People with a small bathroom want a mirror at face height above the basin and a place for toiletries on the same piece of wall. The product is a mirrored wall cabinet: closed storage behind a mirror door, with an open compartment for things used every day. It has no lighting. It should look like a small piece of white furniture, with no screw heads showing on the front or the sides.

It hangs in steam and takes splashes. The buyer carries it home, owns a screwdriver, a hammer and a drill for the wall, and hangs it alone on plastered masonry.

The maker is a panel-furniture shop. It works board only, and there is no budget for special moulds or dies.

| Target or limit | Value |
|---|---|
| Yearly volume | 20,000 |
| Factory cost, packed | at most 16 euros |
| Room on the wall, door shut, handle included | 450 wide, 700 high, 185 mm deep |
| Mass, empty | at most 6.5 kg |
| Carton | at most 700 x 450 x 100 mm |
| Visible mirror | at least 220 x 270 mm |
| Clear height of open compartment | at least 150 mm |
| Containers behind the door | up to 80 mm across; the tallest 220 mm |
| Toiletries | 2.5 kg on every level at once |
| Hand on the door handle | 80 N down or inward |
| Hand under the lower edge | 80 N away from the wall |
| Door opening | at least 120 degrees |
| Pull to open | at most 20 N |
| Door life | 20,000 openings |
| Error in the spacing of drilled wall holes | up to 3 mm |

**Design reasoning**

**What the hand and the goods ask**

I size for 30 N on each level and 100 N from a hand, somewhat above the brief. With 57 N of own weight, three loaded levels and a hand on the knob, the wall carries 57 + 90 + 100 = 247 N. The harder case is a hand pulling the lower edge outward, because it levers the whole cabinet off the wall.

**A box that ships flat**

The cabinet is 165 mm deep over its knob, so it can't go assembled into a 100 mm carton. It ships as panels with a finished door. Five layers (back, sides, door with knob, top beside bottom, shelves with rails) make 3 + 12 + 37 + 15 + 12 = 79 mm.

**Board and outside size**

Cost points to MDF. Chipboard needs edging and can't take a moulded edge; solid wood costs more. MDF is sawn, routed and painted all over, which also slows the steam.

Most boards are 12 mm. At 16 mm the carcass boards would gain about 1.4 litres, or 1.1 kg at 750 kg/m3, and bring the cabinet to 6.9 kg. Filling the permitted 450 x 700 mm would add about 1.3 kg. I choose 400 x 600 mm.

The height adds up as bottom 12, compartment 169, shelf 12, gap 4, door 386, gap 2 and top 15. The top overhangs the front by 15 mm and the ends by 16. Its lower edge has an 8 mm radius, which gives the furniture look.

The carcass is 145 mm deep. From the front that is 1 of setback, 12 of door, 2.5 for strike and magnet poles, 16 of catch, 98.5 of free depth, 12 of hanging rail and 3 of back. The free depth takes the 80 mm containers even behind the catch.

**Hanging on hand-drilled holes**

A 12 mm back could carry the cabinet, but it would weigh about 0.9 kg more than a 3 mm back with two rails and break the mass limit. So the thin back only keeps the box square, and two 70 mm rails behind the door carry it.

One rail under the top would save board. But a 100 N pull at the bottom turns the cabinet about the top's rear edge, 594 mm higher. Screws in an upper rail alone lie 36 mm below that edge: 100 x 594 / 36 / 2 = 825 N each. The lower rail's screws lie 357 mm below it, which gives 83 N each.

Each rail has two keyholes, 240 mm apart. A 24 mm eye passes the screw's 14 mm flange. The 8 mm slot leaves 3.8 mm in all beside the 4.2 mm shank for drilling error, and the flange still laps both flanks. The back's keyholes sit 1 mm higher, so the rails take the weight. The back can also lie 1 mm to either side in its rebates, where 8 mm slots would leave only 2.8 mm for the error. Its slots are therefore 8 + 2 x 1 = 10 mm wide.

**Sides without screw heads**

Screws through the sides would be cheapest, but they would show. The fixed shelf and the rails are therefore drawn to the sides by eight cam connectors, while 6 mm dowels carry the shear. If the upper rail took the full 247 N, each of its four dowels would carry 62 N. Top and bottom are screwed on from above and below.

**A mirror in a 12 mm frame**

A bare glass door needs drilled holes and polished edges. A frame lets me buy plain cut glass and hides its edges. Two 44 mm stiles and two 42 mm rails leave 250 x 302 mm of mirror. The rebate is 7 mm deep: 3 of glass, 1 of squeezed foam pad and 3 of backing. Four clips hold the stack. Without film a broken mirror would drop shards on bare feet, so the glass is bought with safety film over its whole back. That costs a little more, and the foam makes room for the film.

A concealed hinge needs a cup about 11 mm deep, too much for this board. Butt hinges fit on the surface: two 1.4 mm leaves fill 2.8 of the 3 mm side gap, so nothing is recessed. The pin stands 3.5 mm in front of the door's face. Level with the middle of the board, it would make the front corner swing into the side.

With 100 N down on the knob, 317.5 mm from the pins, and hinges 248 mm apart, the upper hinge is pulled by 128 N, plus 9 N from the door's weight. The frame leaf pries about its tail, so its screws carry 137 x 25 / 15.5 = 221 N, or 74 N each. That is why this leaf is 25 mm wide: the side takes only 10 mm screws. The door leaf has only 5.5 mm of tail behind its 20 mm screws, so they carry 137 x 15 / 5.5 = 374 N, or 125 N each.

**Staying shut for 20,000 openings**

A roller catch rubs at every closing. A magnet doesn't, and it also serves as the door's stop. A 15 N catch lies 331.5 mm from the pins, so the knob needs 15 x 331.5 / 317.5 = 15.7 N.

**Room for the tall bottle**

A shelf fixed halfway would leave about 190 mm above and below. The loose shelf has three levels, 64 mm apart. At the highest it leaves 255 mm below, at the lowest 253 mm above. Notches 3 mm deep drop over its four pins, so it can't slide out with a bottle.

**Making 20,000 a year**

Panels are sawn to size, routed or drilled where needed, bored in jigs where a joint enters an end or edge, and painted. Each side has all its face work on the inner face, and its blind holes leave at least 2.8 mm of board. The stopped rebates end in 2.5 mm cutter radii, which lie beyond the corners of the back and the glass. Front edges are eased, since paint runs thin on sharp ones.

Glass, hinges, knob, catch, connectors, pins, dowels, clips and screws are bought. No die or mould is needed.

**From carton to wall**

The factory glues the frame, paints it and fits mirror, backing, clips, strike, hinges and knob. The buyer then:

1. puts bolts and dowels into the sides, and the catch on the left one;
2. joins fixed shelf and rails to the left side, then adds the right side, turning the cams;
3. screws on bottom and top, and nails the back into its rebates;
4. sets four wall screws a turn loose, hooks the carcass over them, levels and tightens;
5. puts in pins and loose shelf, and screws the open door to the right side.

**Check against the brief**

| Target | Verdict |
|---|---|
| Yearly volume | No die or mould needed; output to be tested |
| Cost | Not costed; parts, work and packing must be priced before release; MDF, surface hinges, plain cut glass and stock hardware serve it |
| Room on the wall | Met: 400 x 600 x 165 mm |
| Mass | Met: 5.8 kg |
| Carton | Met: 79 mm of contents, 21 left for packing |
| Mirror | Met: 250 x 302 mm |
| Compartment | Met: 169 mm |
| Containers | Met: 98.5 mm behind the catch; 253 mm high |
| Toiletries | Sized for 30 N a level; to be tested |
| Hand on the handle | Down, to be tested: up to 125 N a hinge screw at 100 N; inward, open until the catch is locked |
| Hand under the edge | To be tested in plastered masonry: 83 N a wall screw at 100 N in the middle, 166 N on one screw in line with the hand |
| Opening | Met: about 204 degrees |
| Pull | Met by the catch's rating: 15.7 N |
| Door life, steam and splashes | To be tested |
| Hole spacing | Met: 3.8 mm, wherever the back lies in its rebates |
| No screw heads on front or sides | Met; they show on top and underneath |

Some weak spots stay open. Ordinary MDF swells wherever its paint is broken, and the buyer's nails break it; moisture-resistant MDF must be priced and tried. The bottom's countersinks come within 2 mm of its ends, because the screws must enter the middle of 12 mm sides; driving them needs a trial. The catch has slots for adjustment, so a hard push on the door can shift it, by about 2 mm from mid-slot. It needs a further screw in a round hole to lock it, which isn't in the model yet. Nothing stops the open door before its knob meets the wall, so a stay or buffer must be added. The door isn't meant to bear a person's weight. The shelf's cams can be seen from below.

design.py (build123d, millimetres) builds the pieces and their assembly, and ends with product, the parts list, where each made piece names the folder of its shop programs.

FILE: design.py
"""Flat-pack bathroom wall cabinet with a mirror door. The wall is x = 0, the door looks toward -x."""
from math import asin, atan2, degrees, hypot

from build123d import *


# Carcass; heights count from the upper face of the bottom
WIDTH, DEPTH, HEIGHT = 400, 160, 600
CASE_W, CASE_D = 368, 145
T, TOP_T = 12, 15
THIN = 3  # back and mirror backing
INNER_W = CASE_W - 2 * T
SIDE_H = HEIGHT - TOP_T - T
SIDE_Y = (CASE_W - T) / 2
NICHE_H = 169
SHELF_Z = NICHE_H + T / 2
SETBACK = 1  # of door and fixed shelf behind the sides
EDGE_R, NOSE_R, CORNER_R = 1.5, 8, 3
PLAY = 1  # of back, mirror, loose shelf and lower hanging rail
REBATE_W, REBATE_R = 7, 2.5  # for back and mirror; a stopped rebate's round corners lie beyond them
SHELF_D = CASE_D - SETBACK - THIN

# Back, flush with the rear edges; it is nailed into rebates
BACK_W, BACK_H = INNER_W + 2 * (REBATE_W - PLAY), SIDE_H + 2 * (REBATE_W - PLAY)
BACK_REBATE_L = BACK_W + 2 * REBATE_R
NAIL_D, NAIL_L, NAIL_HEAD, NAIL_HEAD_H = 1.2, 16, 3, 0.4
NAIL_INSET, NAIL_PITCH = 3.6, 120  # from the inner faces

# Carcass joints: dowels carry the shear, screws or cams draw them shut
JOINT_INSET = 25
JOINT_X = (-JOINT_INSET, JOINT_INSET - CASE_D)
DOWEL_X = -CASE_D / 2
SCREW_D, SCREW_SINK = 3.5, 0.5
SCREW_L, SCREW_HOLE, SCREW_PILOT, SCREW_PILOT_L = 35, 4, 2.5, 25
DOWEL_D, DOWEL_L, DOWEL_IN, DOWEL_PLAY = 6, 25, 8, 0.15  # glue takes up the play in the door, paint most of it in the carcass
HOLE_SPARE = 1  # room under a dowel or bolt
CAM_D, CAM_H, CAM_INSET = 12, 9.5, 24  # 12 mm cam connector for thin board
CAM_CHAMBER, CAM_THROW, CAM_PLAY = 8.8, 0.7, 0.2
BOLT_D, BOLT_NECK, BOLT_THREAD, BOLT_IN, BOLT_PILOT = 5.8, 3, 4, 8, 2.8
BOLT_REACH, BOLT_HOLE = 22.3, 6.5  # shoulder to the centre of the ball head; its bore in the panel's end
CAM_TURN = 115  # from open, to where the cam bears on its bore and on the ball; the rest of the half turn draws 0.3 more

# Two hanging rails behind the door: the top lies on the upper one, the lower one keeps the foot to the wall
HANGER_H, HANGER_PITCH = 70, 48
HANGER_X, HANGER_Z = -THIN - T / 2, (SIDE_H - HANGER_H / 2, NICHE_H + T + PLAY + HANGER_H / 2)
SIDE_BOLTS = [(x, SHELF_Z) for x in JOINT_X] + [(HANGER_X, z) for z in HANGER_Z]
SIDE_DOWELS = [(DOWEL_X, SHELF_Z)] + [(HANGER_X, z + s * HANGER_PITCH / 2) for z in HANGER_Z for s in (1, -1)]

# Wall fixing: keyholes hook over four flange-head screws; their wide slots leave room to level before tightening
WALL_Y, WALL_SCREW_D, WALL_SCREW_L, WALL_SCREW_HEAD = 120, 4.2, 50, (8, 3.5)
WALL_FLANGE_D, WALL_FLANGE_T = 14, 1.2  # bears on both sides of the slot, wherever the shank lies in it
KEY_EYE, KEY_SLOT, KEY_DROP, KEY_Z = 24, 8, 20, -8  # the eye lies just under the middle of a rail
BACK_SLOT = KEY_SLOT + 2 * PLAY  # never narrows the rails' slots, wherever the back lies in its rebates
WALL_SCREW_Z = KEY_Z + KEY_DROP + (KEY_SLOT - WALL_SCREW_D) / 2
PLUG_D, PLUG_BORE, PLUG_L, PLUG_RIM, PLUG_RIM_T = 6, 3, 30, 10, 0.5
RAIL_KEYS = [(y, KEY_Z) for y in (WALL_Y, -WALL_Y)]
BACK_KEYS = [(y, rail + z + PLAY - SIDE_H / 2) for rail in HANGER_Z for y, z in RAIL_KEYS]  # higher, so that the rails take the weight

# Door; its heights count from its middle
GAP, GAP_ABOVE, GAP_BELOW = 3, 2, 4
DOOR_W = INNER_W - 2 * GAP
DOOR_H = SIDE_H - NICHE_H - T - GAP_ABOVE - GAP_BELOW
DOOR_X, DOOR_Z = SETBACK - CASE_D, SIDE_H - GAP_ABOVE - DOOR_H / 2
STILE_W, RAIL_W, DOOR_R = 44, 42, 1
WINDOW_W, WINDOW_H = DOOR_W - 2 * STILE_W, DOOR_H - 2 * RAIL_W
STILE_Y, RAIL_Z = (DOOR_W - STILE_W) / 2, (DOOR_H - RAIL_W) / 2
LIP = 5
GLASS_T = 3
REBATE_L = WINDOW_H + 2 * (REBATE_W + REBATE_R)
GLASS_W, GLASS_H = WINDOW_W + 2 * (REBATE_W - PLAY), WINDOW_H + 2 * (REBATE_W - PLAY)
FRAME_DOWELS = (-4, 12)  # from the middle of a rail, outward
FRAME_DOWEL_Z = [s * (RAIL_Z + z) for s in (1, -1) for z in FRAME_DOWELS]
CLIP_L, CLIP_W, CLIP_T = 24, 10, 2
CLIP_INSET, CLIP_Z = 16, 100
CLIP_Y = WINDOW_W / 2 + CLIP_INSET
PAD_W, PAD_T = 12, 1.5  # foam under each clip, squeezed to the 1 that glass and backing leave in the rebate

# Hinges
HINGE_L, HINGE_Z, KNUCKLES, KNUCKLE_D, KNUCKLE_GAP = 42, 124, 6, 5, 0.2
DOOR_LEAF_W, FRAME_LEAF_W, LEAF_T, LEAF_PITCH = 15, 25, 1.4, 15  # the wide leaf's tail takes leverage off its short screws
LEAF_HOLES = (LEAF_PITCH, 0, -LEAF_PITCH)
PIN_HEAD, PIN_HEAD_H = 4.5, 1
PIN_D, PIN_PLAY = KNUCKLE_D - 2 * LEAF_T, 0.1
PIVOT_X, PIVOT_Y = -CASE_D - KNUCKLE_D / 2, -(INNER_W - GAP) / 2
LEAF_HOLE_X = DOOR_X + T / 2 - PIVOT_X
LEAF_SCREW_Z = [h + z for h in (HINGE_Z, -HINGE_Z) for z in LEAF_HOLES]
SMALL_D, SMALL_L, SMALL_HOLE, SMALL_PILOT, SMALL_PILOT_L = 3, 10, 3.3, 2, 9.2
EDGE_SCREW_L = 20  # in the door's edge

# Knob
KNOB_Z = -67
KNOB_D, KNOB_H, KNOB_RIM_Z, KNOB_RIM_R, KNOB_RIM_ANGLE = 22, 21, 16.5, 2, 60
KNOB_FOOT_D, KNOB_FOOT_H, KNOB_STEM_D, KNOB_WAIST_Z = 14, 1.5, 7, 8
KNOB_RING_D, KNOB_RING_Z, KNOB_STEP = 14, 19.2, 0.6
KNOB_THREAD, KNOB_TAP_L, KNOB_DRILL, KNOB_DRILL_L = 4, 10, 3.3, 14  # M4
KNOB_HOLE, KNOB_SCREW_L, KNOB_SCREW_HEAD = 4.5, 20, (8, 3.1)  # ISO 7045
WASHER_D, WASHER_BORE, WASHER_T = 9, 4.3, 0.5  # DIN 137, keeps the knob tight as the board settles

# Magnetic catch and strike
CATCH_Z = -115
CATCH_L, CATCH_D, CATCH_H, CATCH_BODY_L, CATCH_FLANGE = 46, 16, 16, 28, 2
CATCH_PITCH, CATCH_SLOT = 37, (7, 3.2)
POLE_L, POLE_T, POLE_PROUD, POLE_PITCH, POLE_Y = 22, 1.2, 1, 7, 11
PAN_D, PAN_L, PAN_HEAD = 2.9, 9.5, (5.5, 2.4)
STRIKE_L, STRIKE_W, STRIKE_T, STRIKE_HOLES = 40, 12, 1.5, (14, -14)  # two screws keep it from turning
STRIKE_INSET = POLE_Y - GAP
CATCH_X = DOOR_X + T + STRIKE_T + POLE_PROUD + CATCH_D / 2
CATCH_SCREW_Z = [DOOR_Z + CATCH_Z + s * CATCH_PITCH / 2 for s in (1, -1)]

# Loose shelf
PEG_D, PEG_PLAY, PEG_IN, PEG_COLLAR, PEG_COLLAR_T = 5, 0.2, 8, 7, 1  # paint takes half of the play
PEG_X, PEG_PITCH = (-30, -115), 64  # three levels in the 32 mm system
NOTCH_W, NOTCH_D = PEG_D + PLAY, 3  # over each pin, so that the shelf can't slide out
PEG_Z = DOOR_Z + NOTCH_D - (T + PEG_D) / 2
LOOSE_W, LOOSE_D = INNER_W - 2 * PEG_COLLAR_T - PLAY, 121
LOOSE_X = -THIN - PLAY
NOTCHES = [(x - LOOSE_X, s * LOOSE_W / 2) for s in (1, -1) for x in PEG_X]

X, Y, Z = Vector(1, 0, 0), Vector(0, 1, 0), Vector(0, 0, 1)
MIN, MID, MAX = Align.MIN, Align.CENTER, Align.MAX


def on_face(out, points):
    """Places on a face that looks toward `out`."""
    return [Plane(p, z_dir=out).location for p in points]


def drill(d, depth, out, points):
    with Locations(on_face(out, points)):
        Hole(d / 2, depth)


def countersink(d, head, depth, out, points):
    with Locations(on_face(out, points)):
        CounterSinkHole(d / 2, head / 2, depth, counter_sink_angle=90)


def cross_recess(across, z):
    with Locations((0, 0, z)):
        for turn in (0, 90):
            Box(across, across / 5, across / 3, rotation=(0, 0, turn), align=(MID, MID, MAX), mode=Mode.SUBTRACT)


def front_edges(piece):
    return piece.faces().sort_by(Axis.X)[0].edges()


def keyholes(eyes, slot, thickness):
    with BuildSketch(Plane.YZ) as keys:
        with Locations(eyes):
            Circle(KEY_EYE / 2)
            with Locations((0, KEY_DROP / 2)):
                SlotCenterToCenter(KEY_DROP, slot, rotation=90)
    extrude(keys.sketch, thickness, both=True, mode=Mode.SUBTRACT)


def joint_to_sides(inside, thickness):
    """Stopped rebate, dowel holes and screw holes of top and bottom; their inner face is z = 0 and looks toward `inside`."""
    with BuildSketch() as rebate:
        RectangleRounded(2 * THIN, BACK_REBATE_L, REBATE_R)
    extrude(rebate.sketch, REBATE_W, dir=-inside, mode=Mode.SUBTRACT)
    drill(DOWEL_D, DOWEL_IN + HOLE_SPARE, inside, [(DOWEL_X, y, 0) for y in (SIDE_Y, -SIDE_Y)])
    countersink(SCREW_HOLE, 2 * (SCREW_D + SCREW_SINK), thickness, -inside,
                [(x, y, -inside.Z * thickness) for x in JOINT_X for y in (SIDE_Y, -SIDE_Y)])


def make_top():
    """Overhangs the front and both ends, where its lower edge is moulded."""
    with BuildPart() as top:
        Box(DEPTH, WIDTH, TOP_T, align=(MAX, MID, MIN))
        fillet(top.edges().group_by(Axis.Z)[0].sort_by(Axis.X)[:-1], NOSE_R)
        with BuildSketch() as plan:
            Rectangle(DEPTH, WIDTH, align=(MAX, MID))
            fillet(plan.vertices().group_by(Axis.X)[0], CORNER_R)
        extrude(amount=TOP_T, mode=Mode.INTERSECT)
        fillet(top.edges().group_by(Axis.Z)[-1].sort_by(Axis.X)[:-1], EDGE_R)
        joint_to_sides(-Z, TOP_T)
    return top.part


def make_bottom():
    with BuildPart() as bottom:
        Box(CASE_D, CASE_W, T, align=(MAX, MID, MAX))
        fillet(front_edges(bottom), EDGE_R)
        joint_to_sides(Z, T)
    return bottom.part


def side_blank(inside):
    """What both sides share; the inner face is y = 0 and looks toward `inside`."""
    with BuildPart() as side:
        with Locations(-inside * T / 2):
            Box(CASE_D, T, SIDE_H, align=(MAX, MID, MIN))
        fillet(front_edges(side).filter_by(Axis.Z), EDGE_R)
        Box(THIN, 2 * REBATE_W, SIDE_H, align=(MAX, MID, MIN), mode=Mode.SUBTRACT)
        drill(DOWEL_D, DOWEL_IN + HOLE_SPARE, inside, [(x, 0, z) for x, z in SIDE_DOWELS])
        drill(BOLT_PILOT, BOLT_IN + HOLE_SPARE, inside, [(x, 0, z) for x, z in SIDE_BOLTS])
        drill(PEG_D, PEG_IN + HOLE_SPARE, inside, [(x, 0, PEG_Z + k * PEG_PITCH) for x in PEG_X for k in (-1, 0, 1)])
        middle = -inside.Y * T / 2
        for out, z in ((-Z, 0), (Z, SIDE_H)):
            drill(SCREW_PILOT, SCREW_PILOT_L, out, [(x, middle, z) for x in JOINT_X])
            drill(DOWEL_D, DOWEL_L - DOWEL_IN + HOLE_SPARE, out, [(DOWEL_X, middle, z)])
    return side.part


def make_left_side():
    with BuildPart() as side:
        add(side_blank(-Y))
        drill(SMALL_PILOT, SMALL_PILOT_L, -Y, [(CATCH_X, 0, z) for z in CATCH_SCREW_Z])
    return side.part


def make_right_side():
    with BuildPart() as side:
        add(side_blank(Y))
        drill(SMALL_PILOT, SMALL_PILOT_L, Y, [(PIVOT_X + LEAF_HOLE_X, 0, DOOR_Z + z) for z in LEAF_SCREW_Z])
    return side.part


def make_fixed_shelf():
    """Its cams are turned from below."""
    with BuildPart() as shelf:
        with Locations((SETBACK - CASE_D, 0, 0)):
            Box(SHELF_D, INNER_W, T, align=(MIN, MID, MID))
        fillet(front_edges(shelf).filter_by(Axis.Y), EDGE_R)
        for s in (1, -1):
            end = s * INNER_W / 2
            drill(CAM_D, CAM_H, -Z, [(x, end - s * CAM_INSET, -T / 2) for x in JOINT_X])
            drill(BOLT_HOLE, CAM_INSET, s * Y, [(x, end, 0) for x in JOINT_X])
            drill(DOWEL_D, DOWEL_L - DOWEL_IN + HOLE_SPARE, s * Y, [(DOWEL_X, end, 0)])
    return shelf.part


def make_hanging_rail():
    """Carries the sides by a cam between two dowels at each end, and hangs by two keyholes"""
    with BuildPart() as rail:
        Box(T, INNER_W, HANGER_H)
        keyholes(RAIL_KEYS, KEY_SLOT, T)
        for s in (1, -1):
            end = s * INNER_W / 2
            drill(CAM_D, CAM_H, -X, [(-T / 2, end - s * CAM_INSET, 0)])
            drill(BOLT_HOLE, CAM_INSET, s * Y, [(0, end, 0)])
            drill(DOWEL_D, DOWEL_L - DOWEL_IN + HOLE_SPARE, s * Y, [(0, end, k * HANGER_PITCH / 2) for k in (1, -1)])
    return rail.part


def make_back():
    """Lies between the hanging rails and the wall, so that the wall screws clamp solid board."""
    with BuildPart() as back:
        Box(THIN, BACK_W, BACK_H, align=(MAX, MID, MID))
        keyholes(BACK_KEYS, BACK_SLOT, THIN)
    return back.part


def make_loose_shelf():
    """Its notches lie on four pins behind the door"""
    with BuildPart() as shelf:
        Box(LOOSE_D, LOOSE_W, T, align=(MAX, MID, MID))
        fillet(front_edges(shelf).filter_by(Axis.Y), EDGE_R)
        with BuildSketch(Plane.XY.offset(-T / 2)):
            with Locations(NOTCHES):
                SlotCenterToCenter(2 * PEG_IN, NOTCH_W, rotation=90)
        extrude(amount=NOTCH_D, mode=Mode.SUBTRACT)
    return shelf.part


def stile_blank(inward):
    """What both stiles share; the face is x = 0, and the glass lies toward `inward`."""
    edge = inward.Y * STILE_W / 2
    with BuildPart() as stile:
        Box(T, STILE_W, DOOR_H, align=(MIN, MID, MID))
        fillet(front_edges(stile).filter_by(Axis.Z), DOOR_R)
        with BuildSketch(Plane.YZ.offset(LIP)):
            with Locations((edge, 0)):
                RectangleRounded(2 * REBATE_W, REBATE_L, REBATE_R)
        extrude(amount=T - LIP, mode=Mode.SUBTRACT)
        drill(DOWEL_D, DOWEL_L / 2 + HOLE_SPARE, inward, [(T / 2, edge, z) for z in FRAME_DOWEL_Z])
        drill(SMALL_PILOT, SMALL_PILOT_L, X, [(T, inward.Y * (STILE_Y - CLIP_Y), z) for z in (CLIP_Z, -CLIP_Z)])
    return stile.part


def make_knob_stile():
    with BuildPart() as stile:
        add(stile_blank(-Y))
        drill(KNOB_HOLE, T, X, [(T, 0, KNOB_Z)])
        drill(SMALL_PILOT, SMALL_PILOT_L, X, [(T, STILE_W / 2 - STRIKE_INSET, CATCH_Z + z) for z in STRIKE_HOLES])
    return stile.part


def make_hinge_stile():
    with BuildPart() as stile:
        add(stile_blank(Y))
        drill(SMALL_PILOT, EDGE_SCREW_L, -Y, [(T / 2, -STILE_W / 2, z) for z in LEAF_SCREW_Z])
    return stile.part


def make_door_rail():
    """Drawn as the upper rail; the lower one is the same, turned over."""
    with BuildPart() as rail:
        Box(T, WINDOW_W, RAIL_W, align=(MIN, MID, MID))
        fillet(front_edges(rail).filter_by(Axis.Y), DOOR_R)
        with Locations((LIP, 0, -RAIL_W / 2)):
            Box(T - LIP, WINDOW_W, REBATE_W, align=(MIN, MID, MIN), mode=Mode.SUBTRACT)
        for s in (1, -1):
            drill(DOWEL_D, DOWEL_L / 2 + HOLE_SPARE, s * Y, [(T / 2, s * WINDOW_W / 2, z) for z in FRAME_DOWELS])
    return rail.part


def make_mirror():
    """The safety film on its back is left off"""
    with BuildPart() as mirror:
        Box(GLASS_T, GLASS_W, GLASS_H, align=(MIN, MID, MID))
    return mirror.part


def make_mirror_backing():
    """Covers the silvering; it has half the play of the glass"""
    with BuildPart() as backing:
        Box(THIN, GLASS_W + PLAY, GLASS_H + PLAY, align=(MIN, MID, MID))
    return backing.part


# Bought hardware
def make_knob():
    """Flared foot, waist, and a head with a raised button."""
    rim, stem, foot, ring = KNOB_D / 2 - KNOB_RIM_R, KNOB_STEM_D / 2, KNOB_FOOT_D / 2, KNOB_RING_D / 2
    waist, button = (stem, KNOB_WAIST_Z), (ring - KNOB_STEP, KNOB_RING_Z + KNOB_STEP)
    with BuildPart() as knob:
        with BuildSketch(Plane.XZ):
            with BuildLine():
                Polyline((0, KNOB_H), (0, 0), (foot, 0), (foot, KNOB_FOOT_H))
                TangentArc(waist, (foot, KNOB_FOOT_H), tangent=(0, -1))
                edge = CenterArc((rim, KNOB_RIM_Z), KNOB_RIM_R, -90, 90 + KNOB_RIM_ANGLE)
                TangentArc(waist, edge @ 0, tangent=(0, 1))
                Polyline(edge @ 1, (ring, KNOB_RING_Z), button)
                TangentArc((0, KNOB_H), button, tangent=(1, 0))
            make_face()
        revolve()
        drill(KNOB_DRILL, KNOB_DRILL_L, -Z, [(0, 0, 0)])
        drill(KNOB_THREAD, KNOB_TAP_L, -Z, [(0, 0, 0)])
    return knob.part


def hinge_leaf(width):
    """Either leaf of a swaged butt hinge; the pin lies along z."""
    pitch = HINGE_L / KNUCKLES
    knuckles = [(0, 0, (k + 0.5) * pitch - HINGE_L / 2) for k in range(0, KNUCKLES, 2)]
    with BuildPart() as leaf:
        with Locations((width, -GAP / 2, 0)):
            Box(width - KNUCKLE_D / 2 - KNUCKLE_GAP, LEAF_T, HINGE_L - KNUCKLE_GAP, align=(MAX, MIN, MID))
        with Locations(knuckles):
            Cylinder(KNUCKLE_D / 2, pitch - KNUCKLE_GAP)
            with Locations((0, -GAP / 2, 0)):
                Box(KNUCKLE_D, LEAF_T, pitch - KNUCKLE_GAP, align=(MIN, MIN, MID))
        Hole(PIN_D / 2)
        countersink(SMALL_HOLE, 2 * SMALL_D, T, Y, [(LEAF_HOLE_X, LEAF_T - GAP / 2, z) for z in LEAF_HOLES])
    return leaf.part


def make_frame_leaf():
    return hinge_leaf(FRAME_LEAF_W)


def make_door_leaf():
    """Comes with the pin, which the hinge's maker has staked in its uppermost knuckle."""
    with BuildPart() as leaf:
        add(hinge_leaf(DOOR_LEAF_W), rotation=(180, 0, 0))
        with Locations((0, 0, (HINGE_L - KNUCKLE_GAP) / 2)):
            Cylinder((PIN_D - PIN_PLAY) / 2, HINGE_L, align=(MID, MID, MAX))
            Cylinder(PIN_HEAD / 2, PIN_HEAD_H, align=(MID, MID, MIN))
        fillet(leaf.edges().sort_by(Axis.Z)[-1], PIN_HEAD_H * 0.8)
    return leaf.part


def make_catch():
    """Housing with a slotted flange on y = 0; the two pole plates stand out toward -x."""
    with BuildPart() as catch:
        with BuildSketch(Plane.XZ):
            RectangleRounded(CATCH_D, CATCH_L, CATCH_FLANGE)
            with GridLocations(0, CATCH_PITCH, 1, 2):
                SlotOverall(*CATCH_SLOT, mode=Mode.SUBTRACT)
        extrude(amount=CATCH_FLANGE)
        Box(CATCH_D, CATCH_H, CATCH_BODY_L, align=(MID, MAX, MID))
        with Locations([(-CATCH_D / 2, s * POLE_PITCH / 2 - POLE_Y, 0) for s in (1, -1)]):
            Box(POLE_PROUD, POLE_T, POLE_L, align=(MAX, MID, MID))
    return catch.part


def make_strike():
    with BuildPart() as strike:
        with BuildSketch(Plane.YZ):
            RectangleRounded(STRIKE_W, STRIKE_L, STRIKE_T)
        extrude(amount=STRIKE_T)
        countersink(SMALL_HOLE, 2 * SMALL_D, STRIKE_T, X, [(STRIKE_T, 0, z) for z in STRIKE_HOLES])
    return strike.part


def make_mirror_clip():
    """Screwed to a stile's back; its end lies on the backing."""
    with BuildPart() as clip:
        with BuildSketch(Plane.YZ):
            with Locations(((CLIP_W - CLIP_L) / 2, 0)):
                SlotOverall(CLIP_L, CLIP_W)
        extrude(amount=CLIP_T)
        countersink(SMALL_HOLE, 2 * SMALL_D, CLIP_T, X, [(CLIP_T, 0, 0)])
    return clip.part


def make_mirror_pad():
    """Drawn at its free thickness; it sticks to glass and backing."""
    with BuildPart() as pad:
        Box(PAD_T, PAD_W, PAD_W, align=(MIN, MID, MID))
    return pad.part


def make_cam():
    """At full throw on a bolt that comes from +x; half a turn back, its mouth faces the bolt."""
    with BuildPart() as cam:
        Cylinder((CAM_D - CAM_PLAY) / 2, CAM_H, align=(MID, MID, MAX))
        with Locations((-CAM_THROW, 0, -T / 2)):
            Cylinder(CAM_CHAMBER / 2, BOLT_D + CAM_PLAY, mode=Mode.SUBTRACT)
        with Locations((0, BOLT_D / 2, -T / 2)):
            Box(CAM_D, CAM_D, BOLT_NECK + CAM_PLAY, align=(MID, MAX, MID), mode=Mode.SUBTRACT)
        with Locations((BOLT_D / 2, 0, (BOLT_D + CAM_PLAY - T) / 2)):
            Box(CAM_D, BOLT_D + CAM_PLAY, CAM_H, align=(MAX, MID, MAX), mode=Mode.SUBTRACT)
        cross_recess(CAM_D / 2, 0)
    return cam.part


def make_cam_bolt():
    with BuildPart() as bolt:
        Cylinder(BOLT_THREAD / 2, BOLT_IN, align=(MID, MID, MAX))
        Cylinder(BOLT_D / 2, CAM_INSET - CAM_D / 2 - HOLE_SPARE, align=(MID, MID, MIN))
        Cylinder(BOLT_NECK / 2, BOLT_REACH, align=(MID, MID, MIN))
        with Locations((0, 0, BOLT_REACH)):
            Sphere(BOLT_D / 2)
        cross_recess(BOLT_NECK, BOLT_REACH + BOLT_D / 2)
    return bolt.part

def make_dowel():
    """Its flutes are left off"""
    with BuildPart() as dowel:
        Cylinder((DOWEL_D - DOWEL_PLAY) / 2, DOWEL_L)
        chamfer(dowel.edges().filter_by(GeomType.CIRCLE), DOWEL_D / 10)
    return dowel.part

def make_shelf_pin():
    """Slips into its hole by hand; the shelf's end stands in front of the collar and keeps it there."""
    with BuildPart() as peg:
        Cylinder((PEG_D - PEG_PLAY) / 2, PEG_IN, align=(MID, MID, MAX))
        Cylinder(PEG_COLLAR / 2, PEG_COLLAR_T, align=(MID, MID, MIN))
        Cylinder(PEG_D / 2, PEG_COLLAR_T + PEG_IN, align=(MID, MID, MIN))
    return peg.part


def make_wall_plug():
    """Its rim lies flush with the wall; slits and ribs are left off"""
    with BuildPart() as plug:
        Cylinder(PLUG_D / 2, PLUG_L, align=(MID, MID, MAX))
        Cylinder(PLUG_RIM / 2, PLUG_RIM_T, align=(MID, MID, MAX))
        Hole(PLUG_BORE / 2)
    return plug.part


def make_washer(d, thickness):
    with BuildPart() as washer:
        Cylinder(d / 2, thickness, align=(MID, MID, MIN))
        Hole(WASHER_BORE / 2)
    return washer.part


def make_nail():
    with BuildPart() as nail:
        Cylinder(NAIL_D / 2, NAIL_L, align=(MID, MID, MAX))
        chamfer(nail.edges().sort_by(Axis.Z)[0], 0.4 * NAIL_D)
        Cylinder(NAIL_HEAD / 2, NAIL_HEAD_H, align=(MID, MID, MAX))
    return nail.part


def make_wood_screw(d, length):
    with BuildPart() as screw:
        with BuildSketch(Plane.XZ):
            Polygon((0, 0), (0, -length), (d / 25, -length), (d / 2, 1.2 * d - length), (d / 2, -d / 2), (d, 0), align=None)
        revolve()
        cross_recess(d, 0)
    return screw.part


def make_pan_screw(d, length, head, head_h, pointed=True):
    with BuildPart() as screw:
        Cylinder(head / 2, head_h, align=(MID, MID, MIN))
        fillet(screw.edges().sort_by(Axis.Z)[-1], head_h / 2)
        Cylinder(d / 2, length, align=(MID, MID, MAX))
        if pointed:
            chamfer(screw.edges().sort_by(Axis.Z)[0], 0.8 * d, 0.4 * d)
        cross_recess(d, head_h)
    return screw.part


def make_wall_screw():
    """Cabinet mounting screw; its flange is one piece with the head."""
    with BuildPart() as screw:
        add(make_pan_screw(WALL_SCREW_D, WALL_SCREW_L, *WALL_SCREW_HEAD))
        Cylinder(WALL_FLANGE_D / 2, WALL_FLANGE_T, align=(MID, MID, MIN))
    return screw.part


def copies(name, first, last):
    return [f"{name}-{k}" for k in range(first, last + 1)]


if __name__ == "__main__":
    case = Pos(0, 0, T)
    door = case * Pos(DOOR_X, 0, DOOR_Z)
    hinges = [case * Pos(PIVOT_X, PIVOT_Y, DOOR_Z + z) for z in (HINGE_Z, -HINGE_Z)]
    hands = (1, -1)  # left, right
    inner = INNER_W / 2
    dowel_y, dowel_z = inner + DOWEL_IN - DOWEL_L / 2, DOWEL_L / 2 - DOWEL_IN
    cam_faces = (-Z, -Z, -X, -X)
    cams = [Plane(Vector(x, s * (inner - CAM_INSET + CAM_PLAY / 2), T + z) + out * T / 2, x_dir=s * Y, z_dir=out)
            for s in hands for (x, z), out in zip(SIDE_BOLTS, cam_faces)]
    corners = [(x, s * SIDE_Y) for s in hands for x in JOINT_X]
    nails = [(s * (inner + NAIL_INSET), SIDE_H / 2 + k * NAIL_PITCH) for s in hands for k in range(-2, 3)]
    nails += [(k * NAIL_PITCH, z) for z in (-NAIL_INSET, SHELF_Z, SIDE_H + NAIL_INSET) for k in (-1, 0, 1)]
    clips = [door * Pos(T, s * CLIP_Y, z) * Rot(90 - 90 * s, 0, 0) for s in hands for z in (CLIP_Z, -CLIP_Z)]
    strike = door * Pos(T, DOOR_W / 2 - STRIKE_INSET, CATCH_Z)
    to_front, to_wall, to_left, to_right = Rot(0, -90, 0), Rot(0, 90, 0), Rot(-90, 0, 0), Rot(90, 0, 0)
    inward = {1: to_right, -1: to_left}
    fixings = [case * Pos(0, s * WALL_Y, z + WALL_SCREW_Z) * to_front for z in HANGER_Z for s in hands]

    dowel, nail, bolt, cam, peg, plug = make_dowel(), make_nail(), make_cam_bolt(), make_cam(), make_shelf_pin(), make_wall_plug()
    hanger, rail, clip, pad = make_hanging_rail(), make_door_rail(), make_mirror_clip(), make_mirror_pad()
    frame_leaf, door_leaf = make_frame_leaf(), make_door_leaf()
    case_screw, wall_screw = make_wood_screw(SCREW_D, SCREW_L), make_wall_screw()
    small_screw, edge_screw = make_wood_screw(SMALL_D, SMALL_L), make_wood_screw(SMALL_D, EDGE_SCREW_L)
    catch_screw = make_pan_screw(PAN_D, PAN_L, *PAN_HEAD)
    knob_screw = make_pan_screw(KNOB_THREAD, KNOB_SCREW_L, *KNOB_SCREW_HEAD, pointed=False)

    assembly = Compound(children=[
        case * make_bottom(),  # Bottom-1
        case * Pos(0, inner, 0) * make_left_side(),  # Left side-1
        case * Pos(0, -inner, 0) * make_right_side(),  # Right side-1
        case * Pos(0, 0, SIDE_H) * make_top(),  # Top-1
        case * Pos(0, 0, SHELF_Z) * make_fixed_shelf(),  # Fixed shelf-1
        *[case * Pos(HANGER_X, 0, z) * hanger for z in HANGER_Z],  # Hanging rail
        case * Pos(0, 0, SIDE_H / 2) * make_back(),  # Back-1
        *[case * Pos(0, y, z) * to_wall * nail for y, z in nails],  # Nail
        case * Pos(LOOSE_X, 0, DOOR_Z) * make_loose_shelf(),  # Loose shelf-1
        *[case * Pos(x, s * inner, PEG_Z) * inward[s] * peg for s in hands for x in PEG_X],  # Shelf pin
        *[case * Pos(x, s * inner, z) * inward[s] * bolt for s in hands for x, z in SIDE_BOLTS],  # Cam bolt
        *[place.location * Rot(0, 0, 180 - CAM_TURN) * cam for place in cams],  # Cam
        *[case * Pos(x, s * dowel_y, z) * to_left * dowel for s in hands for x, z in SIDE_DOWELS],  # Dowel
        *[case * Pos(DOWEL_X, s * SIDE_Y, z) * dowel for z in (dowel_z, SIDE_H - dowel_z) for s in hands],  # Dowel
        *[Pos(x, y, SCREW_SINK) * Rot(180, 0, 0) * case_screw for x, y in corners],  # Carcass screw
        *[Pos(x, y, HEIGHT - SCREW_SINK) * case_screw for x, y in corners],  # Carcass screw
        *[place * plug for place in fixings],  # Wall plug
        *[place * Pos(0, 0, THIN + T) * wall_screw for place in fixings],  # Wall screw
        case * Pos(CATCH_X, inner, DOOR_Z + CATCH_Z) * make_catch(),  # Magnetic catch-1
        *[case * Pos(CATCH_X, inner - CATCH_FLANGE, z) * to_right * catch_screw for z in CATCH_SCREW_Z],  # Catch screw
        *[place * frame_leaf for place in hinges],  # Frame leaf
        *[case * Pos(PIVOT_X + LEAF_HOLE_X, LEAF_T - inner, DOOR_Z + z) * to_left * small_screw for z in LEAF_SCREW_Z],  # Small screw
        door * Pos(0, STILE_Y, 0) * make_knob_stile(),  # Knob stile-1
        door * Pos(0, -STILE_Y, 0) * make_hinge_stile(),  # Hinge stile-1
        *[door * Rot(turn, 0, 0) * Pos(0, 0, RAIL_Z) * rail for turn in (0, 180)],  # Door rail
        *[door * Pos(T / 2, s * WINDOW_W / 2, z) * to_left * dowel for s in hands for z in FRAME_DOWEL_Z],  # Dowel
        door * Pos(LIP, 0, 0) * make_mirror(),  # Mirror-1
        *[door * Pos(LIP + GLASS_T, s * (GLASS_W - PAD_W) / 2, z) * pad for s in hands for z in (CLIP_Z, -CLIP_Z)],  # Mirror pad
        door * Pos(T - THIN, 0, 0) * make_mirror_backing(),  # Mirror backing-1
        *[place * clip for place in clips],  # Mirror clip
        *[place * Pos(CLIP_T, 0, 0) * to_wall * small_screw for place in clips],  # Small screw
        door * Pos(0, STILE_Y, KNOB_Z) * to_front * make_knob(),  # Knob-1
        door * Pos(T, STILE_Y, KNOB_Z) * to_wall * make_washer(WASHER_D, WASHER_T),  # Spring washer-1
        door * Pos(T + WASHER_T, STILE_Y, KNOB_Z) * to_wall * knob_screw,  # Knob screw-1
        strike * make_strike(),  # Strike plate-1
        *[strike * Pos(STRIKE_T, 0, z) * to_wall * small_screw for z in STRIKE_HOLES],  # Small screw
        *[place * door_leaf for place in hinges],  # Door leaf
        *[door * Pos(T / 2, -DOOR_W / 2 - LEAF_T, z) * to_right * edge_screw for z in LEAF_SCREW_Z],  # Door leaf screw
    ])

    # Wide open, the knob meets the wall before the door can bear on the side and lever its hinges off.
    proud, arm = KNOB_H + PIVOT_X - DOOR_X, STILE_Y - PIVOT_Y + KNOB_RING_D / 2
    swing = round(180 + degrees(asin(-PIVOT_X / hypot(proud, arm)) - atan2(proud, arm)))
    panels = ["Top", "Bottom", "Left side", "Right side", "Fixed shelf", "Hanging rail", "Back", "Loose shelf",
              "Knob stile", "Hinge stile", "Door rail", "Mirror backing"]
    steel = {"material": "steel DC01", "finish": "nickel"}
    wire = {"material": "cold-heading steel C10C", "finish": "nickel"}
    butt_hinge = {"bought": f"fixed-pin butt hinge {HINGE_L} long, leaves {DOOR_LEAF_W} and {FRAME_LEAF_W} x {LEAF_T}", **steel}
    glued = [(stile, f"Door rail-{k}") for stile in ("Knob stile-1", "Hinge stile-1") for k in (1, 1, 2, 2)]

    def put(names, way, travel=40):
        return {"put": names, "from": list(way), "travel": travel}

    def lock(k):
        place = cams[k - 1]
        return {**put([f"Cam-{k}"], place.z_dir, 15), "turn": {"at": list(place.origin), "axis": list(place.z_dir), "angle": CAM_TURN}}

    product = {
        "name": "Mirrored wall cabinet",
        "yearly": 20000,
        "pieces": {
            **{name: {"folder": name.lower().replace(" ", "_"), "material": "MDF", "finish": "white paint"} for name in panels},
            "Knob": {"bought": f"mushroom cabinet knob {KNOB_D} x {KNOB_H}, M{KNOB_THREAD}", "material": "zinc", "finish": "chrome",
                     "threads": [{"male": False, "d": KNOB_THREAD, "pitch": 0.7, "from": [0, 0, 0], "to": [0, 0, KNOB_TAP_L]}]},
            "Mirror": {"bought": f"silvered float glass mirror {GLASS_W} x {GLASS_H} x {GLASS_T}, safety film on whole back", "material": "glass", "finish": "chrome"},
            "Mirror pad": {"bought": f"double-sided foam mirror pad {PAD_W} x {PAD_W} x {PAD_T}", "material": "foam", "finish": "white plastic"},
            "Mirror clip": {"bought": f"mirror retaining clip {CLIP_L} x {CLIP_W}", "material": "PA6", "finish": "white plastic"},
            "Frame leaf": butt_hinge,
            "Door leaf": butt_hinge,
            # ABS is the housing; the magnet is ferrite and the pole plates are steel
            "Magnetic catch": {"bought": f"magnetic cabinet catch {CATCH_L} x {CATCH_D}, 15 N", "material": "ABS",
                               "finish": "white plastic", "grams": 16},
            "Strike plate": {"bought": f"two-hole strike plate {STRIKE_L} x {STRIKE_W} for magnetic catch", **steel},
            "Cam": {"bought": f"cam connector housing {CAM_D} x {CAM_H}", "material": "zinc", "finish": "zinc"},
            "Cam bolt": {"bought": f"cam connector bolt {CAM_INSET}, thread {BOLT_THREAD} x {BOLT_IN}",
                         "material": "cold-heading steel C10C", "finish": "zinc steel",
                         "threads": [{"male": True, "d": BOLT_THREAD, "pitch": -1.8, "from": [0, 0, 0], "to": [0, 0, -BOLT_IN]}]},
            "Dowel": {"bought": f"fluted beech dowel {DOWEL_D} x {DOWEL_L}", "material": "beech", "finish": "beech"},
            "Nail": {"bought": f"flat-head nail {NAIL_D} x {NAIL_L}", **wire, "finish": "zinc steel"},
            "Shelf pin": {"bought": f"collared shelf pin {PEG_D} x {2 * PEG_IN + PEG_COLLAR_T}", **wire},
            "Wall plug": {"bought": f"nylon wall plug {PLUG_D} x {PLUG_L} with rim", "material": "PA6", "finish": "grey plastic"},
            "Wall screw": {"bought": f"flange-head cabinet screw {WALL_SCREW_D} x {WALL_SCREW_L}, flange {WALL_FLANGE_D}, cross recess",
                           "material": "bolt steel 23MnB4", "finish": "zinc steel",
                           "threads": [{"male": True, "d": WALL_SCREW_D, "pitch": -1.9, "from": [0, 0, 0], "to": [0, 0, -WALL_SCREW_L]}]},
            "Carcass screw": {"bought": f"WOOD {SCREW_D}x{SCREW_L}"},
            "Small screw": {"bought": f"WOOD {SMALL_D}x{SMALL_L}"},
            "Door leaf screw": {"bought": f"WOOD {SMALL_D}x{EDGE_SCREW_L}"},
            "Catch screw": {"bought": f"TAPPING {PAN_D}x{PAN_L}"},
            "Knob screw": {"bought": f"ISO7045 M{KNOB_THREAD}x{KNOB_SCREW_L}"},
            "Spring washer": {"bought": f"DIN137 M{KNOB_THREAD}"},
        },
        "bodies": {
            "carcass": ["Bottom-1"],
            "door": ["Knob stile-1", "Hinge stile-1", "Mirror-1", "Mirror backing-1", "Knob-1", "Knob screw-1", "Spring washer-1",
                     "Strike plate-1", *copies("Door rail", 1, 2), *copies("Dowel", 15, 22), *copies("Mirror pad", 1, 4),
                     *copies("Mirror clip", 1, 4), *copies("Small screw", 7, 12), *copies("Door leaf", 1, 2), *copies("Door leaf screw", 1, 6)],
        },
        "joins": [
            *[[f"Dowel-{k}", name, "glue"] for k, pair in enumerate(glued, 15) for name in pair],
            *[[*pair, "glue"] for pair in glued[::2]],
            *[[pad, name, "glue"] for pad in copies("Mirror pad", 1, 4) for name in ("Mirror-1", "Mirror backing-1")],
            *[["Loose shelf-1", name, "rests"] for name in copies("Shelf pin", 1, 4)],
        ],
        # The magnet holds the door shut only; open, it stays because its pins are plumb
        "joints": [{"name": "swing", "type": "hinge", "on": "carcass", "moves": "door", "at": [PIVOT_X, PIVOT_Y, T + DOOR_Z],
                    "axis": [0, 0, 1], "range": [0, swing], "holds_by": ["Magnetic catch-1", "Strike plate-1"]}],
        # The other stop is the wall, which is no piece
        "stops": [{"joint": "swing", "at": 0, "between": ["Strike plate-1", "Magnetic catch-1"]}],
        # The door frame is glued up and painted at the factory; the paint stands with the single pieces
        "order": [
            {"group": "door", "steps": [
                {"put": ["Knob stile-1"]}, put(copies("Dowel", 15, 18), -Y), put(copies("Door rail", 1, 2), -Y),
                put(copies("Dowel", 19, 22), -Y), put(["Hinge stile-1"], -Y),
                put(["Mirror-1"], X), put(copies("Mirror pad", 1, 4), X), put(["Mirror backing-1"], X), put(copies("Mirror clip", 1, 4), X),
                put(["Strike plate-1"], X), put(copies("Small screw", 7, 12), X),
                put(["Door leaf-1", "Frame leaf-1"], -Y), put(["Door leaf-2", "Frame leaf-2"], -Y),
                put(copies("Door leaf screw", 1, 6), -Y),
                put(["Knob-1"], -X), put(["Spring washer-1"], X), put(["Knob screw-1"], X)]},
            {"group": "right side", "steps": [
                {"put": ["Right side-1"]}, put(copies("Cam bolt", 5, 8), Y), put(copies("Dowel", 6, 10), Y)]},
            {"group": "carcass", "steps": [
                {"put": ["Left side-1"]}, put(copies("Cam bolt", 1, 4), -Y), put(copies("Dowel", 1, 5), -Y),
                put(["Magnetic catch-1"], -Y), put(copies("Catch screw", 1, 2), -Y),
                put(["Fixed shelf-1", *copies("Hanging rail", 1, 2)], -Y), *map(lock, range(1, 5)),
                put(["@right side"], -Y), *map(lock, range(5, 9)),
                put(copies("Dowel", 11, 12), -Z), put(["Bottom-1"], -Z), put(copies("Carcass screw", 1, 4), -Z),
                put(copies("Dowel", 13, 14), Z), put(["Top-1"], Z), put(copies("Carcass screw", 5, 8), Z),
                put(["Back-1"], X), put(copies("Nail", 1, len(nails)), X)]},
            # The wall screws are left a turn loose until the carcass hangs level
            {"put": copies("Wall plug", 1, 4)}, put(copies("Wall screw", 1, 4), -X, WALL_SCREW_L),
            {"put": ["@carcass"], "path": [[0, 0, WALL_SCREW_Z - KEY_Z], [-WALL_SCREW_L, 0, 0]]},
            put(copies("Shelf pin", 1, 2), -Y), put(copies("Shelf pin", 3, 4), Y),
            {"put": ["Loose shelf-1"], "path": [[0, 0, 10], [-DEPTH, 0, 0]]},
            # The door stands open while its frame leaves are screwed to the side
            put(["@door"], -X), put(copies("Small screw", 1, 6), Y),
        ],
        "show": [{"move": {"swing": angle}, "seconds": seconds} for angle, seconds in ((160, 2.5), (160, 1), (0, 2.5))],
        "carries": [{"on": [name], "newtons": 30} for name in ("Loose shelf-1", "Fixed shelf-1", "Bottom-1")],
        "stands": False,
        # The wall also bears on the back and on the carcass's rear edges
        "mounted": [*copies("Wall plug", 1, 4), *copies("Wall screw", 1, 4)],
        "spec": {"size": [None, WIDTH, HEIGHT], "grams": 5800,
                 "loads": [{"on": name, "newtons": 100, "way": list(way)} for name, way in (("Knob-1", -Z), ("Knob-1", X), ("Bottom-1", -X))]},
    }
